A drive maker sells single servo axes online to builders of small packaging, dosing and handling machines. They need a compact servo motor with a holding brake that bolts straight to the machine and turns a belt pulley or coupling. Some axes hang, so the load must neither drop nor rock when power goes. Position must be known after a restart, without homing.

One cable runs to the drive, with the phases, earth, a 24 V brake supply and a 7 to 12 V pair that also carries data. The installer chooses whether it leaves toward the shaft, to either side or to the rear, without opening the motor.

The machine takes a 58 mm square flange, a 40 j6 pilot 2.5 mm high and a 9 k6 shaft end 20 mm long. Four M5 screws on a 63 mm circle, with 8.5 mm heads, go in from the motor's side with a driver of 6 mm shank. The plate behind is aluminium, 230 x 130 x 10 mm.

Motors travel singly by parcel. When one comes back, its position sensor must be replaceable without disturbing the bearings. Volume is 8,000 a year.

| Need | Target or limit |
|---|---|
| Drive output | 48 V; 4 A rated, 17 A peak |
| Rated point | 0.5 N m at 3000 rpm, 230 W input |
| Peak torque | 1.97 N m |
| Holding torque, unpowered | at least 1.8 N m |
| Load at middle of shaft end | 225 N across, 43 N along |
| Bearing life at that load and 3000 rpm | 20,000 h |
| Position step | at most 0.002° |
| Height above shaft axis | at most 60 mm |
| Length behind mounting face, cable connector any way | at most 175 mm |
| Mass | at most 1.4 kg |
| Surroundings | IP54, 5 to 40 °C |
| Parcel drop, packed | 1 m, still within ratings |

---

**What 58 mm and 48 V leave me**

The rated point is 0.5 N m × 314 rad/s = 157 W at the shaft, from 4 A. That asks for 0.125 N m/A. At the peak, 17 A would give 2.1 N m before the iron saturates, so 1.97 N m has little to spare.

The M5 heads decide the motor's section. They sit on the flange's rear face at the corners, so the body has to be a cross: arms 36 mm wide, with the roots relieved to 9.2 mm round the 8.5 mm heads. Between those reliefs and the channels for the body screws I can fit a stator 50 mm across. The rotor is 29 mm in a 30 mm stator bore, and the stack is 22 mm long. Rated torque then needs a shear of 0.5 / (2π × 0.0145² × 0.022) = 17 kPa at the rotor's surface, which is modest.

I use six poles and nine teeth, one coil a tooth. A one-piece stator would have to be wound through slot mouths of about 1.3 mm, with room kept in each slot for the needle's path. I split the ring into nine teeth instead, wind each in the open and join them with small round dovetails. Each coil has 126 turns of 0.28 mm wire, three coils side by side in a phase. A coil is 126 × 71 mm = 8.9 m, or 2.5 Ω, so a phase is 0.83 Ω cold and about 1.24 Ω at 145 °C. Copper loss is 3 × 4² × 1.24 = 60 W.

The voltage is tight. Each phase needs 157 / (3 × 4) = 13.1 V for the work and 5.0 V for hot resistance, 18.1 V in all, while 48 V gives at most 48/√6 = 19.6 V. Inductance and switching must live in the rest.

**Gripping the stator in a hot case**

The winding's heat leaves through the housing into the plate. Glue alone would put a layer in that path, so the stator is shrunk in. Its ring is 50.09 mm in a 50 H6 bore: 0.064 to 0.10 mm tight when cold. At a case of 105 °C aluminium outgrows steel by 50 × 11.4e-6 × 85 = 0.048 mm, and 0.016 mm remains. At 180 °C the bore opens by 0.19 mm and the ring drops in.

The fit stretches the housing by up to 0.10/50 = 0.2 %, about 140 MPa on average and more at the thin corners. A die-cast housing, yielding near 160 MPa, would have no reserve. Extruded 6061-T6 yields near 275 MPa, and the cross and screw channels come with the profile. But the head reliefs leave only 1.9 mm of wall, and the stress there must be worked out before release. It is sawn to 96 mm, bored in steps of 49, 50 and 50.5 mm, and tapped at both ends.

The front flange, rear shield and rear cover have hubs, ribs, bosses and pockets, so they are die-cast in A380 and machined at their fits. At 8,000 a year the dies are justified. The lid is stamped 5052-H32. Tooth insulators touch the hot winding, so they are moulded PPS-GF40. The lead duct and encoder guard run cooler and are PBT-GF30. Epoxy fills the stator's slots and end turns.

**Brake gap and bearings**

A spring-applied brake with a disc on a splined hub would let a hanging load rock by the spline's play. I take a permanent-magnet brake: its armature hangs on a flat spring riveted to the hub, with nothing loose between them. With no current the magnet holds it shut. At friction 0.4 and a mean radius of 16 mm, 2 N m needs 2 / (0.4 × 0.016) = 310 N of pull; I estimate 380 N at 120 °C, or 335 N after the 45 N with which the spring pulls back.

Its air gap is only 0.2 mm, and that decides which bearing locates the rotor. If the front one did, the aluminium between it and the rear shield, some 90 mm, would outgrow the shaft by 0.09 mm when hot, nearly half the gap. So the rear bearing, a 608, locates. The brake's yoke clamps its outer ring and the brake's hub lies on its inner ring. Both start from one plane, and the gap depends on the brake's own lengths.

The front bearing, a 6001, slides in its seat. A wave washer presses it rearward with 60 N, more than the 43 N that may pull the shaft. It is 28 mm outside and so passes through the stator's 30 mm bore already on the shaft.

With 225 N at 10 mm in front of the mounting face and 94 mm between bearing centres, the front bearing carries 225 × 116.5/94 = 279 N and the rear one 54 N. The C45 shaft is most stressed at the undercut behind the 9 mm end: 225 × 10 N mm on 8.6 mm gives 36 MPa.

**One cable, any direction**

A fixed connector can't serve four directions, and one that is unscrewed and turned breaks a seal on site. I buy an angled receptacle that swivels through 300°, from one side by way of the shaft end to past the rear. A straight one of the same 30 mm reach would already stand 59.5 mm above the axis before the cable's plug is on. The angled one ends at 29.5 + 15.5 + 9.3 = 54.3 mm.

Eight leads run from it, with slack looped round a moulded guard over the encoder. The guard carries the couplers in trays, and a foam pad on the lid presses them down, to keep them in place through a parcel's drop. The screws get thread lock, except the four long ones of the cover and the earth screw, which has a lock washer.

Three phase leads and a temperature sensor's pair come from the stator. A duct keeps them off the brake's armature. Past the brake's yoke there is only 3 mm, less than the 4.3 mm thickness of the power socket. These leads therefore pass with bare crimp contacts, and the housings go on behind the shield.

The encoder is bought: absolute, multi-turn, 18 bit, with its data on its supply pair. It sits on a 1:10 taper of the shaft under one M3 screw, and a sheet-metal arm stops its body from turning.

**Building and opening it**

The stator goes into the warm housing and is potted, then the flange is screwed on. Rotor, brake, rear bearing and shield are built on the bench, where the gap is tried with a feeler. That unit enters from the rear, with a guide in the flange's bore to keep the magnets off the teeth. It is held 20 mm short while the five leads are fed through. Wave washer, shim and circlip follow from the front; encoder, guard, cover and lid from the rear.

To change an encoder, take off the lid, part the plugs, and remove cover and guard. One centre screw and two arm screws hold it. A 1:10 taper sticks, so the encoder must then be drawn off with a puller that bears on the shaft's end, to spare the bearings. Taking out the rotor is worse: contacts must be drawn from their housings again. I accept that.

**Against the brief**

- Interfaces: met. Pilot, shaft end and M5 pattern are as given, and the rear corners are relieved to 6.6 mm for the 6 mm driver.
- Rated point: missed on paper by 2 W. Input is 157 + 60 + 10 for the brake + 5 for the rest = 232 W, and voltage is short of reserve. The longer stack and thicker wire described next must cure both, to be worked out and then tested.
- Peak torque: missed when hot. I estimate 2.05 N m cold but at most 1.87 N m at full heat, where 17 A × 1.24 Ω = 21.1 V is more than the 19.6 V there is. Before release the stack must become longer and its coils get fewer turns of thicker wire, both to be worked out for 1.97 N m at full heat; this costs some length and mass. The model still has the 22 mm stack with coils of 126 turns. The drive must end the peak after about 1 s from cold and 0.15 s at full heat. The 17 A also exceeds the ratings of the power coupler, 8.5 A, and the receptacle, 14 A, so their heating in short peaks is to be tested, and larger ones chosen if their makers don't allow it.
- Holding torque: 2 N m rated for the 1.8 N m asked, met on paper; pull, release and freedom from play to be tested.
- Shaft load: met, at 36 MPa in bending, or about 45 MPa with the peak torque added. Even tripled for the notch, the bending is 108 MPa, and C45 endures some 250 MPa in rotation. The 43 N along is less than the washer's 60 N.
- Bearing life: the rear bearing governs. Its load is 0.56 × 54 + 1.6 × 103 = 195 N, and (3400/195)³ million turns is about 29,000 h. Any pull left in the released brake adds to the thrust, and 16 N of it would bring this down to 20,000 h. So the life is to be tested, and with it the grease at this heat.
- Position step: 360°/2¹⁸ = 0.0014°, under 0.002°, met. The encoder also knows its whole turns, so a restart needs no homing.
- Height: 54.3 mm of 60 mm, met.
- Length: 146 mm for the body, 157 mm with the receptacle to the rear, met before the cable's plug is on, with 18 mm left for the longer stack. Whether the 175 mm includes that plug is still to be asked of the buyer.
- Mass: 1.2 to 1.3 kg by adding up the pieces as drawn. Each millimetre of longer stack adds some 15 g of iron, magnets, copper, shaft and housing, so the sum is to be done again once its length is known, and the motor weighed.
- IP54: to be tested. O-rings seal the body's joints, but at the shaft there are only the bearing's own seals.
- 5 to 40 °C: to be tested on the given plate. The case may reach 105 °C, and the plate that cools it nearly as much, too hot to touch. So the housing carries a hot-surface sign on each side, where the cable never covers it, and the manual, still to be written, must tell builders to keep motor and plate out of reach or behind the machine's guards.
- Cable direction: met, as the 300° take in the shaft end, both sides and the rear.
- Sensor replacement: to be tested, above all drawing the encoder off its taper without loading the bearings.
- Parcel drop: to be tested, above all at the receptacle, which stands proud on four M2.5 screws.

design.py (build123d, millimetres) builds the pieces and their assembly, and ends with product, the parts list, where each made piece names the folder of its shop programs. Its other words: bodies: what moves as one, the first standing still; joins: how the copies of a body hold; joints: a tree, each at 0 in the pose drawn; after: joints that move first; holds_by: the pair that keeps a setting, or hand, or load; stops: copies that meet at the end of a range; springs: their two ends; cables: drawn only; order: each copy with the way it comes from, and how far; show: about six seconds of the product at work; stands: false if it is held, hung or bolted down; mounted: what a wall, door or bench holds; yearly: how many are made in a year; spec: the ratings, loads, sizes and flows of such a product; drives: what moves each axis; tools: tool points with their payload; tolerances: datums, sizes and fits that matter, by piece. Part 1 of 3:

FILE: design.py
"""Compact synchronous servo motor, 58 mm flange, with holding brake, multi-turn encoder and one swivelling receptacle.

The pieces are built about the motor's axis: z runs from the mounting face to the rear, y points up.
"""
import math
from functools import cache

from build123d import *


# ---- Outside
FLANGE = 58
FLANGE_CORNER, FLANGE_EDGE = 3, 0.3
FLANGE_THICK = 7
LENGTH = 146  # mounting face to rear end
PILOT_D, PILOT_HIGH = 40, 2.5  # IEC 60072-1 flange, j6
RECESS_D = 35.5
MOUNT_PCD, MOUNT_HOLE = 63, 5.8  # for M5 screws
SCREW_PCD, SCREW_ANGLE = 57, 59  # the screws that hold both end shields
ARM, ARM_ROOT, ARM_CORNER = 36, 4.25, 2  # cross-shaped section
HEAD_ROOM = 9.2  # in its roots, for the 8.5 heads of the mounting screws
REAR_ARM, REAR_ROOT = 39.5, 2.5  # the wider section of shield and cover
DRIVER_ROOM = 6.6  # in its roots, for the 6 mm shank of a torque driver
HOUSING_LONG = 96
SHIELD_THICK, SHIELD_SLOPE, LID_THICK = 7, 3, 2.5
LABEL_WIDE, LABEL_LONG, LABEL_THICK, LABEL_CORNER, LABEL_AT = 24, 32, 0.1, 1, 26
WARNING_SIDE, WARNING_AT = 25, 55  # the hot-surface sign, on both sides of the housing
HOUSING_END = FLANGE_THICK + HOUSING_LONG
COVER_AT = HOUSING_END + SHIELD_THICK
LID_AT = LENGTH - LID_THICK
COVER_LONG = LID_AT - COVER_AT

# ---- Castings, spigots and seals
STOCK = 0.6  # on cast faces that are machined
SIDE_STOCK = 0.3  # on cast bores and spigots, at the least
DRAFT_OUT, DRAFT_IN, DRAFT_PIN = 2, 3, 4
CAST_FILLET, ROOT_FILLET, RIB = 1, 0.6, 2
LEAD_IN, EDGE_BREAK = 0.5, 0.15
SPIGOT_LONG, SPIGOT_PLAY, SPIGOT_WALL = 4.5, 0.02, 2.7
FRONT_BORE, STATOR_BORE, REAR_BORE = 49, 50, 50.5  # H7, H6 and H7
PROFILE_BORE = 48  # as extruded
CORD, GROOVE_WIDE, GROOVE_DEEP, GROOVE_FROM = 1.5, 2, 1.15, 1  # O-ring grooves after ISO 3601-2
SPIGOT_RING, SHIELD_RING, LID_RING, BASE_RING = 46, 47.5, 45, 16  # their bores as sold
M2_5, M2_5_CORE, M2_5_CLEAR, M2_5_BORE = 2.5, 2.05, 2.9, 4.8
M3, M3_CORE, M3_CLEAR, M3_BORE, M3_SINK = 3, 2.5, 3.4, 6, 6.72
M4, M4_CORE, M4_CLEAR, M4_BORE, M4_SINK = 4, 3.3, 4.5, 7.5, 4.2
HOUSING_THREAD = 12

# ---- Front bearing, 6001-2RS: it slides in its seat, and a wave washer presses it and the rotor to the rear
FRONT_BEARING = (12, 28, 8)
FRONT_BEARING_AT = 8.5
FRONT_LEAD_IN = 1  # the seat is bored through, and the bearing enters it from the rear, already on the shaft
FRONT_BEARING_END = FRONT_BEARING_AT + FRONT_BEARING[2]
FLANGE_WEB, FLANGE_HUB_D, FLANGE_HUB_END, FLANGE_RIBS = 3.5, 34, 19.5, 8
FLANGE_WAIST = FLANGE_HUB_END / 2  # where the die's two cores meet in the bore
WAVE_WASHER = (23, 27.6, 0.4, 1.4)  # at this height it gives 60 N, so the rated 43 N of thrust never lifts the rotor
SHIM = 0.5  # DIN 988; both are chosen from 0.1 to 1 with a depth gauge, in open view
FRONT_SHIM = (20, 28)  # a seat for the wave washer, which sets its height
BORE_CLIP_GROOVE, BORE_CLIP_SLOT, BORE_CLIP_THICK = 29.4, 1.3, 1.2  # DIN 472 28
FRONT_CLIP_GROOVE, FRONT_CLIP_SLOT, FRONT_CLIP_THICK = 11.5, 1.1, 1  # DIN 471 12; it stands 0.1 off the ring and sets nothing
BORE_CLIP_TURN, SHAFT_CLIP_TURN = 170, -15

# ---- Stator
TEETH, SHEET, SHEETS = 9, 0.5, 44
STACK = SHEET * SHEETS
STACK_AT = 29
STACK_END = STACK_AT + STACK
FIRST_TOOTH, STATOR_ID = 100, 30
# The closed ring is gauged to this oversize within 0.01, and goes into a housing warmed to 180 C.
# It is 0.064 to 0.10 tight at 20 C; at a case of 105 C, 0.016 is left at the least, which holds 25 N m.
SHRINK_FIT = 0.09
TOOTH_WIDE, TIP_WIDE, TIP_BACK, YOKE_FACE = 4.8, 9, 15.7, 21.4
TONGUE_AT, TONGUE_R, TONGUE_OUT = 23.9, 0.5, 0.45
SOCKET_PLAY = 0.025  # a side, so that the bonded stacks slide together; the tongue's crown bears with the flats once the ring is shrunk in
PUNCH_CORNER, JOINT_CORNER = 0.25, 0.1  # small at the joints, whose flats bear the shrink fit
INSULATOR_WALL, INSULATOR_DRAFT, INSULATOR_CORNER, CHEEK_ROOT = 1, 0.5, 0.4, 0.3
INSULATOR_SKIRT, INSULATOR_BRIDGE, INSULATOR_HIGH = 10.7, 1.2, 5.5
INSULATOR_INNER, INSULATOR_OUTER = 11, 14.5  # widths of its two cheeks
BLOCK_TO, BLOCK_WIDE, BLOCK_HIGH = 24.1, 6.6, 3.6  # the terminal block on its outer cheek
WIRE_SLOT_AT, WIRE_SLOT_WIDE, WIRE_SLOT_FLOOR = 2.8, 1.4, 1.6
TERMINAL_D, TERMINAL_KNURL, TERMINAL_LONG, TERMINAL_DEEP, TERMINAL_AT, TERMINAL_APART = 1, 1.08, 7.5, 2.8, 22.7, 3.6
WIRE_D, WRAP_AT, WRAP_HIGH = 0.28, 3.7, 1.2  # the winder wraps start and end four times round their pins
COIL_INNER, COIL_OUTER = 2.55, 3.9  # depth of the winding at each cheek: 126 turns, laid 12 and 11 to a layer
BOARD_ID, BOARD_OD, BOARD_THICK = 32, 49.5, 1.6
BOARD_AT = STACK_END + INSULATOR_HIGH
BOARD_END = BOARD_AT + BOARD_THICK
TERMINAL_HOLE, PHASE_HOLE, SIGNAL_HOLE = 1.3, 1.3, 0.8
PHASE_LEAD, BRAKE_LEAD, SIGNAL_LEAD = 1.5, 1.1, 0.9  # 0.75, 0.25 and 0.14 mm2 in ETFE
LEAD_CIRCLE, LEADS_OVER_BRAKE, LEADS_PAST_YOKE = 22.6, 24.4, 20.9
PHASE_ANGLES, SIGNAL_ANGLES = (272.5, 280, 287.5), (242, 248)  # where the leads leave the board
SENSOR_ANGLE, SENSOR_LEGS, SENSOR_LEG_D, SENSOR_D, SENSOR_HIGH = 240, (18.6, 20.4), 0.5, 1.6, 3.8
POTTING_FROM, POTTING_TO, STATOR_SEAT_END = 22, 62, 53
DUCT_ANGLE, DUCT_ARC, DUCT_RISE, DUCT_END = 264, 56, (62.5, 71.5), 84  # it keeps the leads off the brake's armature
DUCT_WALL, DUCT_ROOM, DUCT_PLAY, DUCT_DRAFT, DUCT_CORNER = 0.9, 0.9, 0.05, 1, 0.4  # room: from its floor to the middle of a lead

# ---- Rotor
POLES = 6
ROTOR_D, BAND = 29, 0.3
MAGNET_WIDE, MAGNET_SEAT, MAGNET_PLAY = 10.2, 11.2, 0.1  # 0.7 of the pole pitch, for little cogging
CORE_D, CORE_HOLE, BOND_PLAY = 26.8, 13, 0.05  # core and balance rings are bonded to the shaft with heat-curing epoxy
RING_D, RING_THICK, RING_EDGE = 28, 4, 0.3
KEY_WIDE, KEY_LONG, KEY_SUNK, KEY_EDGE = 3, 10, 1.8, 0.2  # DIN 6885
TAB_WIDE, TAB_AT, TAB_WAY_AT = 2.9, 5.4, 5.2

# ---- Shaft
END_D, END_LONG, END_CHAMFER = 9, 20, 0.7  # IEC 60072-1 shaft end, k6
CENTRE_D, CENTRE_THREAD, CENTRE_DEEP = 5.3, 9, 12  # DIN 332-D M3
SEAT_OVER = 0.005  # oversize of the k5 and k6 seats
COLLAR_D, NECK_D, HUB_BORE, HUB_LEAD_D = 15, 12.5, 10, 9.8
CORE_SEAT_END, HUB_SEAT_END, HUB_LEAD_END = 56, 94, 101
TAPER, TAPER_AT, SHAFT_END = 10, 114, 124  # 1:10 for the encoder
RELIEF_DEEP, RELIEF_LONG, RELIEF_R, STEP_CHAMFER = 0.2, 2, 0.4, 0.3  # DIN 509-E
KEY_AT = HUB_SEAT_END  # half the key stands on the lead, so the hub finds it while it still turns freely

# ---- Rear shield, bearing 608-2RS and brake
# This bearing locates the rotor. The brake's yoke clamps its outer ring and the brake's hub lies on its inner ring,
# so the air gap hangs on the brake's own two lengths alone; the preload has already taken up the bearing's play, and the hub's length allows for it.
REAR_BEARING = (8, 22, 7)
REAR_SHIM = (8, 14)  # takes up the play under the circlip
REAR_CLIP_GROOVE, REAR_CLIP_SLOT, REAR_CLIP_THICK = 7.6, 0.9, 0.8  # DIN 471 8
SHIELD_BACK = SHIELD_THICK + SPIGOT_LONG
SHIELD_WEB, SHIELD_HUB_D, SHIELD_THROAT = 3, 28, 17
BEARING_FLOOR = REAR_BEARING[2]
REAR_BEARING_END = HOUSING_END + BEARING_FLOOR
WINDOW_AT, WINDOW_WIDE, WINDOW_ANGLE, WINDOW_ARC, WINDOW_DRAFT = 18.3, 6.4, 265, 44, 5  # the brake's leads pass it with their socket on, the stator's with bare contacts
CLAMP_COLLAR, CLAMP_RIM, CLAMP_BARB, CLAMP_NOSE, CLAMP_GRIP, CLAMP_SLIT = 1, 0.7, 0.3, 1, 0.2, 0.5
WINDOW_LEADS = 19.5  # the circle on which the leads pass it
BRAKE_LEAD_ANGLES = (257, 263)
BRAKE_PCD, BRAKE_ANGLE, BRAKE_SINK, BRAKE_BOSS = 31, 90, 4.5, 7.6
ENCODER_PCD, EAR_ANGLES, SMALL_BOSS, SMALL_THREAD = 42, (0, 180), 6, 6.5
EARTH_ANGLE, LUG_TURN, LUG_LONG = 330, 222, 8
BRAKE_D, BRAKE_LONG, BRAKE_GAP = 44, 21.5, 0.2
YOKE_D, YOKE_THICK, YOKE_BORE, YOKE_SPIGOT, BRAKE_MAGNET = 39, 6, 18, 5, 2.5
POLE_ID, POLE_OD, POLE_WALL = 22, 28, 2.5
POLE_SHUNT = 0.45  # radial gap between the two poles, over which the coil drives the magnet's flux to free the armature
ARMATURE_D, ARMATURE_THICK = 42, 2.3
HUB_D, HUB_NOSE_D, HUB_STOP_D, HUB_ARM_WIDE = 16, 12.2, 26, 6
HUB_ARM_THICK = ARMATURE_THICK  # one length of rivet serves both
SPRING_ID, SPRING_OD, BRAKE_SPRING = 29, 38, 0.5
RIVET_D, RIVET_HEAD, RIVET_HIGH, RIVET_ROOM = 2, 3.4, 0.6, 4.2
RIVET_PCD = (SPRING_ID + SPRING_OD) / 2
BRAKE_AT = HOUSING_END - YOKE_SPIGOT
ARMATURE_AT = BRAKE_AT - BRAKE_LONG - ARMATURE_THICK
SPRING_AT = ARMATURE_AT - BRAKE_GAP - BRAKE_SPRING
HUB_AT = SPRING_AT - HUB_ARM_THICK
HUB_LONG = HOUSING_END - HUB_AT

# ---- Encoder
ENCODER_AT = HOUSING_END + SHIELD_BACK
ENCODER_D, ENCODER_NECK_D, ENCODER_HUB_D, ENCODER_WALL = 36, 28, 12, 1.5
ENCODER_FRONT, ENCODER_NECK, ENCODER_BOARD_AT, ENCODER_BOARD, ENCODER_LONG = 1.5, 6, 14, 1.2, 21
ENCODER_DISC_AT, ENCODER_SCREW_AT, ENCODER_FLOAT, TORQUE_ARM = 11, 12, 0.2, 0.3  # float: the running gap between its own shaft and body
PLUG_WIDE, PLUG_THICK, PLUG_LONG, PLUG_PITCH, PLUG_WALL, PLUG_FLOOR = 4, 2.6, 7, 1.5, 0.8, 1.3
DATA_PLUG, SENSOR_PLUG = (-11.5, 3.5, -90, 0), (-11.5, -4.5, 0, 1)  # x, y, turn and the place of its key
PLUG_AT = ENCODER_AT + ENCODER_BOARD_AT + ENCODER_BOARD + PLUG_FLOOR
LUG_THICK, LOCK_WASHER = 0.8, 0.8

# ---- Guard over the encoder: it carries the plugs, and the leads' slack lies round it
GUARD_AT, GUARD_ID, GUARD_FOOT_D, GUARD_WALL, GUARD_GAP, GUARD_DRAFT, GUARD_EDGE = 122, 38.2, 46, 1, 0.7, 1.5, 1.5
GUARD_OPEN = (236, 308)  # where the leads from the clamp pass its foot
GUARD_WINDOW = (-11.8, 6.4, 15)  # over the encoder's plugs: x, width and length
LEG_CIRCLE, LEG_ANGLES, LEG_D = 20.8, (25, 126, 227), 2.8  # the first two have pegs
PEG_D, PEG_HOLE, PEG_LONG, PEG_BOSS = 2.3, 2.5, 2.5, 5
DECK_AT = ENCODER_AT + ENCODER_LONG + GUARD_GAP + GUARD_WALL
POWER_COUPLER, BRAKE_COUPLER = (6.5, -2, 13, 22, 4, 3), (-4.25, -1.5, 5.5, 17, 2, 2)  # x, y, width, length, ways and pitch
COUPLER_THICK, COUPLER_WALL = 4.3, 0.7
TRAY_RIB, TRAY_PLAY, TRAY_HIGH, TRAY_LEDGE, TRAY_ROOT = 1, 0.25, 2.5, 1.1, 0.25
GRIP_AT, GRIP_WIDE, GRIP_HIGH = -16.3, 1.5, 4.6  # two posts pinch the data pair
FOAM_D, FOAM_THICK = 22, 3  # squeezed to 2 on the couplers
INNER_LAYER, OUTER_LAYER = 21, 22.5  # the circles of the thick and of the thin leads' loops
SWIVEL_GATHER, SWIVEL_FROM = 0.6, 26  # the bundle twists on this share of the pin circle, from this height up

# ---- Rear cover and its lid
COVER_DRAFT, COVER_DRAFT_IN = 1, 1.8
COVER_SEAT, COVER_GRIP, COVER_CORED = 10, 30, 20  # the bored seat reaches past the earth screw
COVER_OPENING, COVER_LIP = 43.4, 2.5  # the plugs are joined through it
COVER_ANGLE = 90 - SCREW_ANGLE
LID_PCD, LID_ANGLE, LID_THREAD, LID_CORNER = 55, 60, 6.5, 1.3
PAD_WIDE, PAD_LONG, PAD_HIGH, PAD_HOLE = 26, 30.5, 0.5, 15  # seat of the receptacle

# ---- Receptacle, z up from its seat and the mouth toward -y
RECEPTACLE_AT = 127
BASE, BASE_HIGH, BASE_FOOT, BASE_CORNER = 24, 6, 2.2, 1.5
BASE_SCREWS, BASE_THREAD = 19, 4.6
NECK_OD, NECK_ID, SWIVEL_PLAY = 16, 12.5, 0.1
KNEE_FOOT, KNEE_RIB, KNEE_BOSS = 11, 4, 5.6
RIDGE_NOSE, RIDGE_KNEE, RIDGE_HIGH = 2.4, 6, 0.3  # along the barrel's top
MOUTH_D, MOUTH_ID, MOUTH_HIGH, MOUTH_OUT = 18, 15, 15.5, 30
ELBOW_BEND = 9.5
INSERT_D, INSERT_FACE, INSERT_LONG, PIN_CIRCLE, PIN_D, PIN_WELL = 13, 26, 14, 9.6, 1, 2.4
SWIVEL_RANGE, STOP_ARC = (-90, 210), 30

BOTTOM = (Align.CENTER, Align.CENTER, Align.MIN)


def lean(depth, angle):
    """How far a drafted wall leans over its depth."""
    return depth * math.tan(math.radians(angle))


def polar(radius, angle):
    return radius * math.cos(math.radians(angle)), radius * math.sin(math.radians(angle))


def circle_of(diameter, count, start=0):
    return [polar(diameter / 2, start + 360 * k / count) for k in range(count)]


def outline(corners, plane=Plane.XY):
    """A sketch through corners (x, y) or (x, y, radius)."""
    with BuildSketch(plane) as sketch:
        Polygon(*[c[:2] for c in corners], align=None)
        for x, y, radius in (c for c in corners if len(c) == 3):
            fillet(sketch.vertices().sort_by_distance((x, y, 0))[0], radius)
    return sketch.sketch


def section(corners):
    """A half section (radius, z) to revolve about z."""
    return outline(corners, Plane.XZ)


def ring_section(inner_d, outer_d, low, high):
    return section([(inner_d / 2, low), (outer_d / 2, low), (outer_d / 2, high), (inner_d / 2, high)])


def cross(size, arm, root):
    """Corners of the cross-shaped section."""
    quarter = [(size / 2, arm / 2, ARM_CORNER), (arm / 2, arm / 2, root), (arm / 2, size / 2, ARM_CORNER)]
    return [(x * c - y * s, x * s + y * c, r) for c, s in ((1, 0), (0, 1), (-1, 0), (0, -1)) for x, y, r in quarter]


def roots(part):
    """The sharp inside edges of a casting or moulding."""
    def hollow(edge):
        faces, middle = [face for face in part.faces() if edge in face.edges()], edge.position_at(0.5)
        return len(faces) == 2 and part.is_inside(middle + (faces[0].normal_at(middle) - faces[1].normal_at(middle)) * 0.02) and faces[0].normal_at(middle).dot(faces[1].normal_at(middle)) < 0.9
    return [edge for edge in part.edges() if hollow(edge)]


def spigot(bore, face, way):
    """A spigot for that bore, from its end to the shoulder at z = face; way is the side of the face that it stands on."""
    r, end = (bore - SPIGOT_PLAY) / 2, face + way * SPIGOT_LONG
    return [(r - LEAD_IN, end), (r, end - way * LEAD_IN), (r, face)]


def seal_groove(bore, face, way):
    """Root diameter and both flanks of the O-ring groove in a spigot."""
    return bore - 2 * GROOVE_DEEP, *sorted((face + way * GROOVE_FROM, face + way * (GROOVE_FROM + GROOVE_WIDE)))


def turned_away(profile, radius, z):
    """What the lathe takes off between a profile, the given radius and the plane at z."""
    return section([*profile, (radius, profile[-1][1]), (radius, z), (profile[0][0], z)])


def wedge(start, end):
    """A sketch that covers the motor's section between two angles."""
    return outline([(0, 0), polar(FLANGE, start), polar(FLANGE, (start + end) / 2), polar(FLANGE, end)])


MOUNT_HOLES = circle_of(MOUNT_PCD, 4, 45)
SHIELD_SCREWS = circle_of(SCREW_PCD, 4, SCREW_ANGLE)
COVER_SCREWS = circle_of(SCREW_PCD, 4, COVER_ANGLE)
BRAKE_SCREWS = circle_of(BRAKE_PCD, 3, BRAKE_ANGLE)
LID_SCREWS = circle_of(LID_PCD, 4, LID_ANGLE)
SMALL_SCREWS = [polar(ENCODER_PCD / 2, a) for a in (*EAR_ANGLES, EARTH_ANGLE)]
LEGS = [polar(LEG_CIRCLE, a) for a in LEG_ANGLES]
PEGS = LEGS[:2]
BASE_HOLES = [(i * BASE_SCREWS / 2, j * BASE_SCREWS / 2) for i, j in ((1, 1), (-1, 1), (-1, -1), (1, -1))]
TOOTH_ANGLES = [FIRST_TOOTH + 360 * k / TEETH for k in range(TEETH)]

# ================================================================ Front flange
FLANGE_SPIGOT = spigot(FRONT_BORE, FLANGE_THICK, 1)
FLANGE_GROOVE = seal_groove(FRONT_BORE, FLANGE_THICK, 1)
FLANGE_PILOT = [(PILOT_D / 2 - STEP_CHAMFER, -PILOT_HIGH), (PILOT_D / 2, STEP_CHAMFER - PILOT_HIGH), (PILOT_D / 2, 0)]
FLANGE_BORE = [(FRONT_BEARING[1] / 2 + STEP_CHAMFER, 0), (FRONT_BEARING[1] / 2, STEP_CHAMFER),
               (FRONT_BEARING[1] / 2, FLANGE_HUB_END - FRONT_LEAD_IN), (FRONT_BEARING[1] / 2 + FRONT_LEAD_IN, FLANGE_HUB_END)]
WASHER_AT = FRONT_BEARING_AT - WAVE_WASHER[3]
BORE_CLIP_AT = WASHER_AT - SHIM - BORE_CLIP_THICK  # each circlip bears on the far flank of its groove


@cache
def flange_casting():
    """The flange as it leaves the die, which parts at the mounting face."""
    front, back, nose, rim = -STOCK, FLANGE_THICK + STOCK, -PILOT_HIGH - STOCK, FLANGE_THICK + SPIGOT_LONG + STOCK
    bore = FRONT_BEARING[1] / 2 - SIDE_STOCK
    pilot, ring, inside = PILOT_D / 2 + SIDE_STOCK, FRONT_BORE / 2 + SIDE_STOCK, FRONT_BORE / 2 - SPIGOT_WALL
    with BuildPart() as casting:
        with BuildSketch(Plane.XY.offset(front)):
            RectangleRounded(FLANGE, FLANGE, FLANGE_CORNER)
        extrude(amount=back - front, taper=DRAFT_OUT)
        Cylinder(FRONT_BORE / 2, 2 * rim, mode=Mode.SUBTRACT)
        revolve(section([
            (bore, 0), (RECESS_D / 2 - lean(PILOT_HIGH, 10), 0, 2), (RECESS_D / 2 + lean(STOCK, 10), nose),
            (pilot, nose), (pilot + lean(PILOT_HIGH, DRAFT_PIN), front, ROOT_FILLET), (ring + 1.5, front),
            (ring + 1.5, back), (ring + lean(SPIGOT_LONG, DRAFT_IN), back, ROOT_FILLET), (ring, rim), (inside, rim),
            (inside - lean(rim - FLANGE_WEB, DRAFT_PIN), FLANGE_WEB, CAST_FILLET),
            (FLANGE_HUB_D / 2 + lean(FLANGE_HUB_END - FLANGE_WEB, DRAFT_IN), FLANGE_WEB, CAST_FILLET),
            (FLANGE_HUB_D / 2, FLANGE_HUB_END, CAST_FILLET), (bore, FLANGE_HUB_END), (bore - lean(FLANGE_WAIST, DRAFT_IN), FLANGE_WAIST)]), Axis.Z)
        with BuildSketch(Plane.XY.offset(FLANGE_WEB - 1)):  # ribs between hub and spigot
            with PolarLocations((FLANGE_HUB_D / 2 + inside) / 2, FLANGE_RIBS):
                Rectangle(inside - FLANGE_HUB_D / 2 + 1.5, RIB + 0.6)
        extrude(amount=FLANGE_THICK, taper=DRAFT_IN)
        fillet(roots(casting.part), ROOT_FILLET)
        for holes, d, low, high in ((MOUNT_HOLES, MOUNT_HOLE, front, back), (SHIELD_SCREWS, M4_BORE, front, M4_SINK - STOCK),
                                    (SHIELD_SCREWS, M4_CLEAR, M4_SINK - STOCK, back)):
            with Locations(*[(x, y, low) for x, y in holes]):  # cored, and drilled to size
                r = d / 2 - SIDE_STOCK
                Cone(r, r - lean(high - low, DRAFT_PIN), high - low, align=BOTTOM, mode=Mode.SUBTRACT)
    return casting.part


def make_front_flange():
    with BuildPart() as flange:
        add(flange_casting())
        revolve(turned_away([(RECESS_D / 2 - 1, -PILOT_HIGH), *FLANGE_PILOT], FLANGE, -SPIGOT_LONG), Axis.Z, mode=Mode.SUBTRACT)
        revolve(turned_away([(FRONT_BORE / 2 - SPIGOT_WALL - 1, FLANGE_SPIGOT[0][1]), *FLANGE_SPIGOT], FLANGE, FLANGE_HUB_END), Axis.Z, mode=Mode.SUBTRACT)
        chamfer(flange.faces().filter_by(Plane.XY).filter_by_position(Axis.Z, -0.01, 0.01).sort_by(SortBy.AREA)[-1].outer_wire().edges(), FLANGE_EDGE)
        revolve(turned_away(FLANGE_BORE, 0, -1), Axis.Z, mode=Mode.SUBTRACT)
        revolve(ring_section(0, BORE_CLIP_GROOVE, BORE_CLIP_AT, BORE_CLIP_AT + BORE_CLIP_SLOT), Axis.Z, mode=Mode.SUBTRACT)
        revolve(ring_section(FLANGE_GROOVE[0], FLANGE, *FLANGE_GROOVE[1:]), Axis.Z, mode=Mode.SUBTRACT)
        with Locations(*[Location(p, (180, 0, 0)) for p in MOUNT_HOLES]):
            CounterSinkHole(MOUNT_HOLE / 2, MOUNT_HOLE / 2 + EDGE_BREAK, FLANGE_HUB_END, 90)
        with Locations(*[Location(p, (180, 0, 0)) for p in SHIELD_SCREWS]):
            CounterBoreHole(M4_CLEAR / 2, M4_BORE / 2, M4_SINK)
            CounterSinkHole(M4_BORE / 2, M4_BORE / 2 + EDGE_BREAK, M4_SINK, 90)
    return flange.part


# ================================================================ Housing
STATOR_SHOULDER = STACK_AT - FLANGE_THICK
HOUSING_BORE = [  # from the rear end; the stator's shoulder faces the rear
    (REAR_BORE / 2 + lean(1, 20), HOUSING_LONG), (REAR_BORE / 2, HOUSING_LONG - 1),
    (REAR_BORE / 2, STATOR_SEAT_END - FLANGE_THICK + 1), (STATOR_BORE / 2, STATOR_SEAT_END - FLANGE_THICK),
    (STATOR_BORE / 2, STATOR_SHOULDER + 3), (STATOR_BORE / 2 + RELIEF_R, STATOR_SHOULDER + 1.5), (STATOR_BORE / 2 + RELIEF_R, STATOR_SHOULDER, RELIEF_R), (FRONT_BORE / 2, STATOR_SHOULDER),
    (FRONT_BORE / 2, 1), (FRONT_BORE / 2 + lean(1, 20), 0)]


def housing_section():
    with BuildSketch() as profile:
        add(outline(cross(FLANGE, ARM, ARM_ROOT)))
        with Locations(*MOUNT_HOLES):
            Circle(HEAD_ROOM / 2, mode=Mode.SUBTRACT)
    return profile.sketch


def make_housing():
    with BuildPart() as housing:
        extrude(housing_section(), HOUSING_LONG, dir=(0, 0, 1))
        revolve(section([*HOUSING_BORE, (0, 0), (0, HOUSING_LONG)]), Axis.Z, mode=Mode.SUBTRACT)
        with Locations(*SHIELD_SCREWS):  # extruded screw channels, tapped at both ends
            Hole(M4_CORE / 2)
            with Locations((0, 0, 0), (0, 0, HOUSING_LONG - HOUSING_THREAD)):
                Cylinder(M4 / 2, HOUSING_THREAD, align=BOTTOM, mode=Mode.SUBTRACT)
    return housing.part


# ================================================================ Rear shield
SHIELD_SPIGOT, SHIELD_REGISTER = spigot(REAR_BORE, 0, -1), spigot(FRONT_BORE, SHIELD_THICK, 1)
SHIELD_GROOVES = seal_groove(REAR_BORE, 0, -1), seal_groove(FRONT_BORE, SHIELD_THICK, 1)
SHIELD_BORE = [(REAR_BEARING[1] / 2 + LEAD_IN, -SPIGOT_LONG), (REAR_BEARING[1] / 2, LEAD_IN - SPIGOT_LONG), (REAR_BEARING[1] / 2, BEARING_FLOOR)]
SHIELD_FLOOR = SHIELD_BACK - SHIELD_WEB
WINDOW_LINE = Edge.make_circle(WINDOW_AT, start_angle=WINDOW_ANGLE - WINDOW_ARC / 2, end_angle=WINDOW_ANGLE + WINDOW_ARC / 2)


@cache
def shield_casting():
    """The shield as it leaves the die, which parts at the cover's seat."""
    front, back, nose, tail = -STOCK, SHIELD_THICK + STOCK, -SPIGOT_LONG - STOCK, SHIELD_BACK + STOCK
    bore, floor = REAR_BEARING[1] / 2 - SIDE_STOCK, BEARING_FLOOR - STOCK
    ring, register, inside = REAR_BORE / 2 + SIDE_STOCK, FRONT_BORE / 2 + SIDE_STOCK, REAR_BORE / 2 - SPIGOT_WALL
    middle, thin = 2 * lean(back - SHIELD_SLOPE, DRAFT_OUT), 2 * lean(back - front, DRAFT_OUT)
    with BuildPart() as casting:
        loft([outline(cross(FLANGE - thin, ARM - STOCK, ARM_ROOT), Plane.XY.offset(front)),
              outline(cross(FLANGE - middle, REAR_ARM - middle, REAR_ROOT), Plane.XY.offset(SHIELD_SLOPE)),
              outline(cross(FLANGE, REAR_ARM, REAR_ROOT), Plane.XY.offset(back))], ruled=True)
        with Locations(*[(x, y, front) for x, y in MOUNT_HOLES]):
            Cone((DRIVER_ROOM + thin) / 2, DRIVER_ROOM / 2, back - front, align=BOTTOM, mode=Mode.SUBTRACT)
        Cylinder(FRONT_BORE / 2, 2 * tail, mode=Mode.SUBTRACT)
        revolve(section([
            (bore, nose), (SHIELD_HUB_D / 2, nose), (SHIELD_HUB_D / 2 + lean(SHIELD_FLOOR - nose, DRAFT_IN), SHIELD_FLOOR, CAST_FILLET),
            (inside - lean(SHIELD_FLOOR - nose, DRAFT_IN), SHIELD_FLOOR, CAST_FILLET), (inside, nose), (ring, nose),
            (ring + lean(SPIGOT_LONG, DRAFT_IN), front, ROOT_FILLET), (ring + 1, front), (ring + 1, back),
            (register + lean(SPIGOT_LONG, DRAFT_IN), back, ROOT_FILLET), (register, tail), (SHIELD_THROAT / 2 + lean(tail - floor, 5), tail),
            (SHIELD_THROAT / 2, floor), (bore - lean(floor - nose, DRAFT_IN), floor, 0.8)]), Axis.Z)
        for holes, d, top in ((BRAKE_SCREWS, BRAKE_BOSS, nose), (SMALL_SCREWS, SMALL_BOSS, 0), (PEGS, PEG_BOSS, SHIELD_FLOOR - PEG_LONG)):
            with Locations(*[(x, y, top) for x, y in holes]):
                Cone(d / 2, d / 2 + lean(SHIELD_FLOOR + 1 - top, DRAFT_IN), SHIELD_FLOOR + 1 - top, align=BOTTOM)
        with BuildSketch(Plane.XY.offset(SHIELD_FLOOR + 1)):  # ribs from the brake's bosses to the rim
            with PolarLocations(inside - 2, 3, BRAKE_ANGLE):
                Rectangle(6, RIB + 1)
        extrude(amount=-SHIELD_FLOOR - 1, taper=DRAFT_IN)
        fillet([edge for edge in roots(casting.part) if math.hypot(*tuple(edge @ 0.5)[:2]) < inside + 0.5], ROOT_FILLET)
        with BuildSketch(Plane.XY.offset(tail)):  # window for the leads
            SlotArc(WINDOW_LINE, WINDOW_WIDE)
        extrude(amount=SHIELD_FLOOR - tail - 0.5, taper=WINDOW_DRAFT, mode=Mode.SUBTRACT)
        with Locations(*[(x, y, front) for x, y in SHIELD_SCREWS]):  # cored, and drilled to size
            r = M4_CLEAR / 2 - SIDE_STOCK
            Cone(r - lean(back - front, DRAFT_PIN), r, back - front, align=BOTTOM, mode=Mode.SUBTRACT)
        revolve(section([(0, nose), (bore, nose), (bore - lean(floor - 1 - nose, DRAFT_IN), floor - 1), (0, floor - 1)]), Axis.Z, mode=Mode.SUBTRACT)
    return casting.part


def make_rear_shield():
    with BuildPart() as shield:
        add(shield_casting())
        revolve(turned_away([(0, -SPIGOT_LONG), *SHIELD_SPIGOT], FLANGE, -SHIELD_BACK), Axis.Z, mode=Mode.SUBTRACT)
        revolve(turned_away([(0, SHIELD_BACK), *SHIELD_REGISTER], FLANGE, 2 * SHIELD_BACK), Axis.Z, mode=Mode.SUBTRACT)
        revolve(turned_away(SHIELD_BORE, 0, -SHIELD_BACK), Axis.Z, mode=Mode.SUBTRACT)
        for root, low, high in SHIELD_GROOVES:
            revolve(ring_section(root, FLANGE, low, high), Axis.Z, mode=Mode.SUBTRACT)
        with Locations(*[(x, y, SHIELD_THICK) for x, y in SHIELD_SCREWS]):
            CounterBoreHole(M4_CLEAR / 2, M4_BORE / 2, M4_SINK, SHIELD_BACK)
        with Locations(*COVER_SCREWS):
            Hole(M3 / 2)
        with Locations(*[(x, y, SHIELD_BACK) for x, y in BRAKE_SCREWS]):
            CounterBoreHole(M3_CLEAR / 2, M3_BORE / 2, BRAKE_SINK, 2 * SHIELD_BACK)
        with Locations(*[(x, y, SHIELD_BACK) for x, y in SMALL_SCREWS]):  # torque arm and earth lug
            Hole(M3 / 2, SMALL_THREAD + 0.5)
            Hole(M3_CORE / 2, SMALL_THREAD + 2)
        with Locations(*[(x, y, SHIELD_BACK) for x, y in PEGS]):
            Hole(PEG_HOLE / 2, PEG_LONG + 0.5)
    return shield.part


def make_lead_clamp():
    """A soft plug in the shield's window; each lead is pressed in from the side through its slit. z = 0 is the shield's rear face."""
    wide, neck = WINDOW_WIDE - 2 * lean(STOCK, WINDOW_DRAFT), SHIELD_WEB + 0.1
    with BuildPart() as clamp:
        for z, across, high, taper in ((0, wide + 2 * CLAMP_RIM, CLAMP_COLLAR, WINDOW_DRAFT), (0, wide, -neck, WINDOW_DRAFT),
                                       (-neck, wide - 2 * lean(neck, WINDOW_DRAFT) + 2 * CLAMP_BARB, -CLAMP_NOSE, 30)):
            with BuildSketch(Plane.XY.offset(z)):
                SlotArc(WINDOW_LINE, across)
            extrude(amount=high, taper=taper)
        for angles, d in ((PHASE_ANGLES, PHASE_LEAD), (SIGNAL_ANGLES, SIGNAL_LEAD), (BRAKE_LEAD_ANGLES, BRAKE_LEAD)):
            with Locations(*[polar(WINDOW_LEADS, a) for a in angles]):
                Hole((d - CLAMP_GRIP) / 2)
            with Locations(*[Location(polar(WINDOW_LEADS, a), a) for a in angles]):
                Box(WINDOW_WIDE, CLAMP_SLIT, 4 * SHIELD_WEB, align=(Align.MIN, Align.CENTER, Align.CENTER), mode=Mode.SUBTRACT)
    return clamp.part


# ================================================================ Rear cover
COVER_BORE = [(FRONT_BORE / 2 + lean(1, 20), 0), (FRONT_BORE / 2, 1), (FRONT_BORE / 2, COVER_SEAT), (FRONT_BORE / 2 - 1, COVER_SEAT + 1)]
PAD_TOP = FLANGE / 2 + PAD_HIGH
PAD_MIDDLE = RECEPTACLE_AT - COVER_AT


@cache
def cover_casting():
    """The cover as it leaves the die, which parts at its mouth: a tube with a lip at its rear end."""
    mouth, tail, lip, inside = -STOCK, COVER_LONG + STOCK, COVER_LONG - COVER_LIP, FRONT_BORE / 2 - SIDE_STOCK
    cored, sunk = M3_CLEAR / 2 + lean(COVER_GRIP - mouth, COVER_DRAFT_IN), M3_BORE / 2 - SIDE_STOCK
    with BuildPart() as casting:
        extrude(outline(cross(FLANGE, REAR_ARM, REAR_ROOT), Plane.XY.offset(mouth)), tail - mouth, taper=COVER_DRAFT)
        with Locations(*[(x, y, mouth) for x, y in MOUNT_HOLES]):
            Cone(DRIVER_ROOM / 2, DRIVER_ROOM / 2 + lean(tail - mouth, COVER_DRAFT), tail - mouth, align=BOTTOM, mode=Mode.SUBTRACT)
        with BuildSketch(Plane.XY.offset(mouth)):
            with Locations((0, PAD_TOP + SIDE_STOCK + lean(PAD_LONG, COVER_DRAFT))):
                RectangleRounded(PAD_WIDE, 6, 0.8, align=(Align.CENTER, Align.MAX))
        extrude(amount=PAD_LONG - mouth, taper=COVER_DRAFT)
        revolve(section([(0, mouth), (inside, mouth), (inside - lean(lip - mouth, COVER_DRAFT_IN), lip, 0.8), (COVER_OPENING / 2, lip),
                         (COVER_OPENING / 2 - lean(tail - lip, DRAFT_PIN), tail), (0, tail)]), Axis.Z, mode=Mode.SUBTRACT)
        with Locations(*[(x, y, mouth) for x, y in COVER_SCREWS]):  # the counterbores are cored, and drilled to size
            Cone(cored, M3_CLEAR / 2, COVER_GRIP + STOCK - mouth, align=BOTTOM, mode=Mode.SUBTRACT)
            with Locations((0, 0, COVER_GRIP + STOCK - mouth)):
                Cone(sunk - lean(COVER_LONG - COVER_GRIP, DRAFT_PIN), sunk, COVER_LONG - COVER_GRIP, align=BOTTOM, mode=Mode.SUBTRACT)
        with Locations(*[(x, y, mouth) for x, y in SHIELD_SCREWS]):  # the other four corners are cored out
            Cone(cored, cored - lean(COVER_CORED, 2.2), COVER_CORED, align=BOTTOM, mode=Mode.SUBTRACT)
    return casting.part


def make_rear_cover():
    with BuildPart() as cover:
        add(cover_casting())
        for low in (-1, COVER_LONG):
            revolve(ring_section(0, 2 * FLANGE, low, low + 1), Axis.Z, mode=Mode.SUBTRACT)
        revolve(turned_away(COVER_BORE, 0, -1), Axis.Z, mode=Mode.SUBTRACT)
        revolve(ring_section(LID_RING, LID_RING + 2 * GROOVE_WIDE, COVER_LONG - GROOVE_DEEP, COVER_LONG), Axis.Z, mode=Mode.SUBTRACT)
        with Locations(*[(x, y, COVER_GRIP) for x, y in COVER_SCREWS]):
            Cylinder(M3_BORE / 2, COVER_LONG, align=BOTTOM, mode=Mode.SUBTRACT)
        with Locations(*[(x, y, COVER_LONG) for x, y in LID_SCREWS]):
            Hole(M3 / 2, LID_THREAD)
            Hole(M3_CORE / 2, LID_THREAD + 1.5)
        seat = Plane((0, PAD_TOP, PAD_MIDDLE), x_dir=(1, 0, 0), z_dir=(0, 1, 0))
        with Locations(seat):
            Box(FLANGE, FLANGE, 2, align=BOTTOM, mode=Mode.SUBTRACT)
            Hole(PAD_HOLE / 2, FLANGE / 4)
            with Locations(*BASE_HOLES):
                Hole(M2_5 / 2, BASE_THREAD)
                Hole(M2_5_CORE / 2, BASE_THREAD + 0.8)
    return cover.part


def make_cover_lid():
    """It has the outline of the cover's rear end"""
    slim = 2 * lean(COVER_LONG + STOCK, COVER_DRAFT)
    with BuildPart() as lid:
        with BuildSketch() as flat:
            add(outline(cross(FLANGE - slim, REAR_ARM - slim, REAR_ROOT)))
            with Locations(*MOUNT_HOLES):
                Circle((DRIVER_ROOM + slim) / 2, mode=Mode.SUBTRACT)
            fillet(flat.vertices().filter_by(lambda v: min(math.dist((v.X, v.Y), p) for p in MOUNT_HOLES) < (DRIVER_ROOM + slim) / 2 + 0.01), LID_CORNER)
        extrude(amount=LID_THICK)
        with Locations(*[(x, y, LID_THICK) for x, y in LID_SCREWS]):
            CounterSinkHole(M3_CLEAR / 2, M3_SINK / 2, counter_sink_angle=90)
    return lid.part


def make_lid_pad():
    """It holds the couplers in their trays and the guard on its legs"""
    with BuildPart() as pad:
        Cylinder(FOAM_D / 2, FOAM_THICK, align=BOTTOM)
    return pad.part


# ================================================================ Encoder guard; z = 0 is the underside of its foot
GUARD_HIGH, LEG_HIGH = DECK_AT - GUARD_AT, GUARD_AT - ENCODER_AT


def make_encoder_guard():
    inside, outside, under = GUARD_ID / 2, GUARD_ID / 2 + GUARD_WALL, GUARD_HIGH - GUARD_WALL
    window_x, window_wide, window_long = GUARD_WINDOW
    with BuildPart() as guard:
        revolve(section([(inside, 0), (GUARD_FOOT_D / 2, 0), (GUARD_FOOT_D / 2 - lean(GUARD_WALL, DRAFT_OUT), GUARD_WALL), (inside, GUARD_WALL)]), Axis.Z)
        extrude(wedge(*GUARD_OPEN), GUARD_WALL, both=True, mode=Mode.SUBTRACT)
        revolve(section([(inside, 0), (outside, 0), (outside - lean(GUARD_HIGH, GUARD_DRAFT), GUARD_HIGH, GUARD_EDGE), (0, GUARD_HIGH), (0, under),
                         (inside - lean(under, GUARD_DRAFT), under, GUARD_EDGE - GUARD_WALL)]), Axis.Z)
        leg_end = LEG_D / 2 - lean(LEG_HIGH, INSULATOR_DRAFT)
        with Locations(*[(x, y, -LEG_HIGH) for x, y in LEGS]):
            Cone(leg_end, LEG_D / 2, LEG_HIGH, align=BOTTOM)
        with Locations(*[(x, y, -LEG_HIGH - PEG_LONG) for x, y in PEGS]):
            Cone(PEG_D / 2 - LEAD_IN, PEG_D / 2, LEAD_IN, align=BOTTOM)
            with Locations((0, 0, LEAD_IN)):
                Cylinder(PEG_D / 2, PEG_LONG - LEAD_IN, align=BOTTOM)
        with BuildSketch(Plane.XY.offset(under)):
            with Locations((window_x, 0)):
                RectangleRounded(window_wide, window_long, 1)
        extrude(amount=GUARD_WALL, taper=DRAFT_IN, mode=Mode.SUBTRACT)
        deck, margin = Plane.XY.offset(GUARD_HIGH), 2 * TRAY_PLAY + TRAY_RIB
        with BuildSketch(deck):  # trays for the couplers: ribs at their sides, ledges under their leads
            for x, y, wide, long, *_ in (POWER_COUPLER, BRAKE_COUPLER):
                with Locations((x, y)), GridLocations(wide + margin, 0, 2, 1):
                    Rectangle(TRAY_RIB, long / 2)
        extrude(amount=TRAY_HIGH, taper=INSULATOR_DRAFT)
        with BuildSketch(deck):
            for x, y, wide, long, *_ in (POWER_COUPLER, BRAKE_COUPLER):
                with Locations((x, y)), GridLocations(0, long + margin, 1, 2):
                    Rectangle(wide / 2, TRAY_RIB)
        extrude(amount=TRAY_LEDGE, taper=INSULATOR_DRAFT)
        with BuildSketch(deck):
            with Locations((GRIP_AT, DATA_PLUG[1])), GridLocations(0, 2 * SIGNAL_LEAD + GRIP_WIDE - CLAMP_GRIP, 1, 2):
                Rectangle(TRAY_RIB, GRIP_WIDE)
        extrude(amount=GRIP_HIGH, taper=INSULATOR_DRAFT)
        fillet([edge for edge in roots(guard.part) if (edge @ 0.5).Z > -LEG_HIGH / 2], TRAY_ROOT)
    return guard.part


# ================================================================ Label
def make_warning_label():
    """A triangle, its point toward y."""
    with BuildPart() as label:
        extrude(outline([(*polar(WARNING_SIDE / math.sqrt(3), a), LABEL_CORNER) for a in (90, 210, 330)]), LABEL_THICK, dir=(0, 0, 1))
    return label.part


def make_rating_label():
    with BuildPart() as label:
        with BuildSketch():
            RectangleRounded(LABEL_WIDE, LABEL_LONG, LABEL_CORNER)
        extrude(amount=LABEL_THICK)
    return label.part


# ================================================================ Shaft and rotor
END_SEAT_D, FRONT_SEAT_D, REAR_SEAT_D = END_D + SEAT_OVER, FRONT_BEARING[0] + SEAT_OVER, REAR_BEARING[0] + SEAT_OVER
CORE_SEAT_D, HUB_SEAT_D = CORE_HOLE - BOND_PLAY, HUB_BORE + SEAT_OVER
TAPER_TIP_D = REAR_SEAT_D - (SHAFT_END - TAPER_AT) / TAPER
RING_AT = STACK_AT - RING_THICK
FRONT_CLIP_AT, REAR_CLIP_AT = FRONT_BEARING_AT - FRONT_CLIP_SLOT, REAR_BEARING_END + SHIM
FRONT_STEPS = [(END_SEAT_D, -END_LONG, 0), (FRONT_SEAT_D, 0, FRONT_BEARING_END)]  # diameter, free end, shoulder
REAR_STEPS = [(REAR_SEAT_D, TAPER_AT, HUB_LEAD_END), (HUB_LEAD_D, HUB_LEAD_END, HUB_SEAT_END), (HUB_SEAT_D, HUB_SEAT_END, HUB_AT),
              (NECK_D, HUB_AT, CORE_SEAT_END), (CORE_SEAT_D, CORE_SEAT_END, RING_AT)]
UNGROUND = (HUB_LEAD_D, NECK_D)
SHAFT_GROOVES = [(FRONT_CLIP_GROOVE, FRONT_CLIP_AT, FRONT_BEARING_AT), (REAR_CLIP_GROOVE, REAR_CLIP_AT + REAR_CLIP_THICK - REAR_CLIP_SLOT, REAR_CLIP_AT + REAR_CLIP_THICK)]
KEYWAYS = [(KEY_AT - KEY_LONG / 2, KEY_AT + KEY_LONG / 2, HUB_BORE / 2 - KEY_SUNK), (RING_AT + 1, HUB_AT + 2, TAB_WAY_AT)]  # from, to, floor


def relief(d, shoulder, way):
    """The undercut at a ground shoulder; way points from the shoulder to the free end."""
    floor = d / 2 - RELIEF_DEEP
    return [(d / 2, shoulder + way * RELIEF_LONG), (floor, shoulder + way * (RELIEF_LONG - lean(RELIEF_DEEP, 75))), (floor, shoulder, RELIEF_R)]


def shaft_step(d, end, shoulder, chamfer_size=STEP_CHAMFER):
    way = math.copysign(1, end - shoulder)
    foot = [(d / 2, shoulder)] if d in UNGROUND else relief(d, shoulder, way)
    return [(d / 2 - chamfer_size, end), (d / 2, end - way * chamfer_size), *foot]

def make_shaft():
    front = shaft_step(*FRONT_STEPS[0], END_CHAMFER) + shaft_step(*FRONT_STEPS[1])
    rear = [(TAPER_TIP_D / 2, SHAFT_END), (REAR_SEAT_D / 2, TAPER_AT), *relief(REAR_SEAT_D, HUB_LEAD_END, 1)]
    rear += shaft_step(*REAR_STEPS[1]) + shaft_step(*REAR_STEPS[2], (HUB_SEAT_D - HUB_LEAD_D) / 2)[1:]
    rear += shaft_step(*REAR_STEPS[3]) + shaft_step(*REAR_STEPS[4], (CORE_SEAT_D - NECK_D) / 2)[1:]
    with BuildPart() as shaft:
        revolve(section([(0, -END_LONG), *front, (COLLAR_D / 2, FRONT_BEARING_END), (COLLAR_D / 2, RING_AT), *rear[::-1], (0, SHAFT_END)]), Axis.Z)
        for root, low, high in SHAFT_GROOVES:
            revolve(ring_section(root, COLLAR_D, low, high), Axis.Z, mode=Mode.SUBTRACT)
        with Locations(Location((0, 0, -END_LONG), (180, 0, 0)), Location((0, 0, SHAFT_END))):
            CounterSinkHole(M3 / 2, CENTRE_D / 2, CENTRE_THREAD, 60)
            Hole(M3_CORE / 2, CENTRE_DEEP)
        for low, high, floor in KEYWAYS:
            with BuildSketch(Plane((0, floor, (low + high) / 2), x_dir=(0, 0, 1), z_dir=(0, 1, 0))):
                SlotOverall(high - low, KEY_WIDE)
            extrude(amount=KEY_WIDE, mode=Mode.SUBTRACT)
    return shaft.part


@cache
def make_rotor_lamination():
    with BuildPart() as lamination:
        with BuildSketch() as sketch:
            Circle(CORE_D / 2)
            with PolarLocations(MAGNET_SEAT, POLES, 90):  # flats for the magnets, with nibs between them
                Rectangle(CORE_D, MAGNET_WIDE + MAGNET_PLAY, align=(Align.MIN, Align.CENTER), mode=Mode.SUBTRACT)
            Circle(CORE_HOLE / 2, mode=Mode.SUBTRACT)
            with Locations((0, TAB_AT)):  # the tab lies in the shaft's keyway
                Rectangle(TAB_WIDE, TAB_WIDE, align=(Align.CENTER, Align.MIN))
            fillet(sketch.vertices().filter_by(lambda v: math.hypot(v.X, v.Y) < MAGNET_SEAT or math.hypot(v.X, v.Y) > CORE_D / 2 - 0.1), PUNCH_CORNER)
        extrude(amount=SHEET)
    return lamination.part


def make_magnet():
    with BuildPart() as magnet:
        with BuildSketch():
            Circle(ROTOR_D / 2 - BAND)
            with Locations((MAGNET_SEAT, 0)):
                Rectangle(ROTOR_D, MAGNET_WIDE, align=(Align.MIN, Align.CENTER), mode=Mode.INTERSECT)
        extrude(amount=STACK)
    return magnet.part


def make_magnet_band():
    with BuildPart() as band:
        revolve(ring_section(ROTOR_D - 2 * BAND, ROTOR_D, 0, STACK), Axis.Z)
    return band.part


def make_balance_ring():
    with BuildPart() as ring:
        revolve(ring_section(CORE_HOLE, RING_D, 0, RING_THICK), Axis.Z)
        chamfer(ring.edges().filter_by(GeomType.CIRCLE), RING_EDGE)
    return ring.part


# ================================================================ Stator
@cache
def tooth_outline():
    """One ninth of the stator, its tooth along x; a round dovetail at one end of the yoke locks in the next one's socket."""
    half, outside = 180 / TEETH, (STATOR_BORE + SHRINK_FIT) / 2
    side = [(STATOR_ID / 3, TIP_WIDE / 2), (TIP_BACK, TIP_WIDE / 2, PUNCH_CORNER), (TIP_BACK, TOOTH_WIDE / 2, PUNCH_CORNER),
            (YOKE_FACE, TOOTH_WIDE / 2, PUNCH_CORNER), (YOKE_FACE, lean(YOKE_FACE, half), JOINT_CORNER), polar(STATOR_BORE, half)]
    with BuildSketch() as sketch:
        add(outline([(x, -y, *r) for x, y, *r in side] + side[::-1]))
        Circle(outside, mode=Mode.INTERSECT)
        Circle(STATOR_ID / 2, mode=Mode.SUBTRACT)
        fillet(sketch.vertices().filter_by(lambda v: v.X < STATOR_ID / 2), PUNCH_CORNER)
        fillet(sketch.vertices().filter_by(lambda v: math.hypot(v.X, v.Y) > outside - 0.1), JOINT_CORNER)
        for angle, play, mode in ((half, 0, Mode.ADD), (-half, SOCKET_PLAY, Mode.SUBTRACT)):
            with Locations(Rot(0, 0, angle) * Pos(TONGUE_AT, TONGUE_OUT - play)):
                Circle(TONGUE_R + play, mode=mode)
            fillet(sketch.vertices().sort_by_distance((*polar(TONGUE_AT, angle), 0))[:2], JOINT_CORNER)
    return sketch.sketch


def make_stator_lamination():
    with BuildPart() as lamination:
        extrude(tooth_outline(), SHEET, dir=(0, 0, 1))
    return lamination.part


COIL_FROM, COIL_TO, COIL_CORE = TIP_BACK + INSULATOR_WALL, YOKE_FACE - INSULATOR_WALL, TOOTH_WIDE + 2 * INSULATOR_WALL
BRIDGE_R = INSULATOR_BRIDGE - 0.1
CHEEKS = [(TIP_BACK, INSULATOR_INNER), (COIL_TO, INSULATOR_OUTER)]
BLOCK_FROM, TERMINAL_FOOT = COIL_TO + INSULATOR_WALL / 2, BLOCK_HIGH - TERMINAL_DEEP
TERMINALS = [(TERMINAL_AT, side * TERMINAL_APART / 2) for side in (-1, 1)]


def make_tooth_insulator():
    """Half a bobbin: z = 0 lies on the stack's end, and two skirts line the slots. The rear one of each tooth takes two pins."""
    skirt = [(TIP_BACK, TOOTH_WIDE / 2, INSULATOR_CORNER), (YOKE_FACE, TOOTH_WIDE / 2, INSULATOR_CORNER), (YOKE_FACE, INSULATOR_OUTER / 2), (COIL_TO, INSULATOR_OUTER / 2),
             (COIL_TO, COIL_CORE / 2), (COIL_FROM, COIL_CORE / 2), (COIL_FROM, INSULATOR_INNER / 2), (TIP_BACK, INSULATOR_INNER / 2)]
    slim = lean(INSULATOR_SKIRT, INSULATOR_DRAFT)
    ways = [(1, 1), (-1, 1), (-1, -1), (1, -1), (1, -1), (-1, -1), (-1, -1), (1, -1)]
    tip = [(x + i * slim, y + j * slim, *r) for (x, y, *r), (i, j) in zip(skirt, ways)]
    with BuildPart() as insulator:
        loft([outline(skirt), outline(tip, Plane.XY.offset(-INSULATOR_SKIRT))], ruled=True)
        mirror(about=Plane.XZ)
        with BuildSketch():
            for x, wide in CHEEKS:
                with Locations((x + INSULATOR_WALL / 2, 0)):
                    Rectangle(INSULATOR_WALL, wide)
        extrude(amount=INSULATOR_HIGH, taper=INSULATOR_DRAFT)
        bridge = [(-COIL_CORE / 2, 0), (COIL_CORE / 2, 0), (COIL_CORE / 2, INSULATOR_BRIDGE, BRIDGE_R), (-COIL_CORE / 2, INSULATOR_BRIDGE, BRIDGE_R)]
        extrude(outline(bridge, Plane.YZ.offset(COIL_FROM - INSULATOR_WALL / 2)), COIL_TO - COIL_FROM + INSULATOR_WALL, dir=(1, 0, 0))
        fillet([edge for edge in roots(insulator.part) if abs((edge @ 0.5).Z) > 0.01], CHEEK_ROOT)
        with BuildSketch():
            with Locations((BLOCK_FROM, 0)):
                Rectangle(BLOCK_TO - BLOCK_FROM, BLOCK_WIDE, align=(Align.MIN, Align.CENTER))
        extrude(amount=BLOCK_HIGH, taper=INSULATOR_DRAFT)
        with BuildSketch(Plane.XY.offset(WIRE_SLOT_FLOOR)):  # slots that lead the wire's start and end to the pins
            with Locations((BLOCK_FROM, 0)), GridLocations(0, 2 * WIRE_SLOT_AT, 1, 2):
                Rectangle(WIRE_SLOT_WIDE, WIRE_SLOT_WIDE)
        extrude(amount=INSULATOR_HIGH, taper=-INSULATOR_DRAFT, mode=Mode.SUBTRACT)
        with Locations(*[(x, y, BLOCK_HIGH) for x, y in TERMINALS]):
            CounterSinkHole(TERMINAL_D / 2, TERMINAL_D / 2 + EDGE_BREAK, TERMINAL_DEEP, 60)
    return insulator.part


@cache
def coil_outside():
    """The winding's envelope with its two ends; z = 0 is the stack's front face."""
    with BuildPart() as coil:
        for x, deep in ((COIL_FROM, COIL_INNER), (COIL_TO, COIL_OUTER)):
            with BuildSketch(Plane.YZ.offset(x)):
                with Locations((0, STACK / 2)):
                    RectangleRounded(COIL_CORE + 2 * deep, STACK + 2 * (INSULATOR_BRIDGE + deep), BRIDGE_R + deep)
        loft(ruled=True)
        for x, y in TERMINALS:
            with Locations((x, y, STACK + WRAP_AT)):
                Cylinder(TERMINAL_D / 2 + WIRE_D, WRAP_HIGH, align=BOTTOM)
            beside = y + math.copysign(TERMINAL_D / 2 + WIRE_D / 3, y)
            start, end = Vector(COIL_TO - WIRE_D, beside, STACK + WRAP_AT - WIRE_D), Vector(x, beside, STACK + WRAP_AT + WRAP_HIGH / 2)
            with Locations(Plane(start, z_dir=end - start)):
                Cylinder(WIRE_D / 2, (end - start).length, align=BOTTOM)
    return coil.part


def make_coil():
    with BuildPart() as coil:
        add(coil_outside())
        with BuildSketch(Plane.YZ):
            with Locations((0, STACK / 2)):
                RectangleRounded(COIL_CORE, STACK + 2 * INSULATOR_BRIDGE, BRIDGE_R)
        extrude(amount=STATOR_BORE, mode=Mode.SUBTRACT)
        chamfer([edge for cheek in coil.faces().filter_by(Axis.X) for edge in cheek.inner_wires().sort_by(SortBy.LENGTH)[-1].edges()], CHEEK_ROOT)
        with Locations(*TERMINALS):
            Hole(TERMINAL_D / 2)
    return coil.part


def make_terminal_pin():
    """Its foot is knurled, and its point finds the board's hole."""
    r, knurl = TERMINAL_D / 2, TERMINAL_KNURL / 2
    with BuildPart() as pin:
        revolve(section([(0, 0), (r - EDGE_BREAK, 0), (knurl, LEAD_IN), (knurl, TERMINAL_DEEP - LEAD_IN), (r, TERMINAL_DEEP - LEAD_IN),
                         (r, TERMINAL_LONG - LEAD_IN), (EDGE_BREAK, TERMINAL_LONG), (0, TERMINAL_LONG)]), Axis.Z)
    return pin.part


TERMINAL_HOLES = [[polar(math.hypot(x, y), a + math.degrees(math.atan2(y, x))) for x, y in TERMINALS] for a in TOOTH_ANGLES]
TERMINAL_PLACES = [p for pair in TERMINAL_HOLES for p in pair]
PHASE_HOLES = [polar(LEAD_CIRCLE, a) for a in PHASE_ANGLES]
SIGNAL_HOLES = [polar(LEAD_CIRCLE, a) for a in SIGNAL_ANGLES]
SENSOR_HOLES = [polar(r, SENSOR_ANGLE) for r in SENSOR_LEGS]


def make_interconnect_board():
    """The 18 pins centre it, and it lies on the bobbins' cheeks."""
    with BuildPart() as board:
        revolve(ring_section(BOARD_ID, BOARD_OD, 0, BOARD_THICK), Axis.Z)
        for holes, d in ((TERMINAL_PLACES, TERMINAL_HOLE), (PHASE_HOLES, PHASE_HOLE), (SIGNAL_HOLES + SENSOR_HOLES, SIGNAL_HOLE)):
            with Locations(*holes):
                Hole(d / 2)
    return board.part


@cache
def make_temperature_sensor():
    """It hangs from the board between two end turns, along x; z = 0 is the stack's rear face."""
    with BuildPart() as sensor:
        with Locations((sum(SENSOR_LEGS) / 2, 0, SENSOR_HIGH)):
            Cylinder(SENSOR_D / 2, SENSOR_LEGS[1] - SENSOR_LEGS[0] + 0.7, rotation=(0, 90, 0))
        with Locations(*[(x, 0, SENSOR_HIGH) for x in SENSOR_LEGS]):
            Cylinder(SENSOR_LEG_D / 2, INSULATOR_HIGH - SENSOR_HIGH + BOARD_THICK + 0.6, align=BOTTOM)
    return sensor.part


DUCT_LONG, DUCT_RIM = DUCT_END - BOARD_END, REAR_BORE / 2 - DUCT_PLAY
DUCT_FLOOR = [(r - DUCT_ROOM, depth - BOARD_END) for r, depth in zip((LEAD_CIRCLE, LEADS_OVER_BRAKE), DUCT_RISE)]
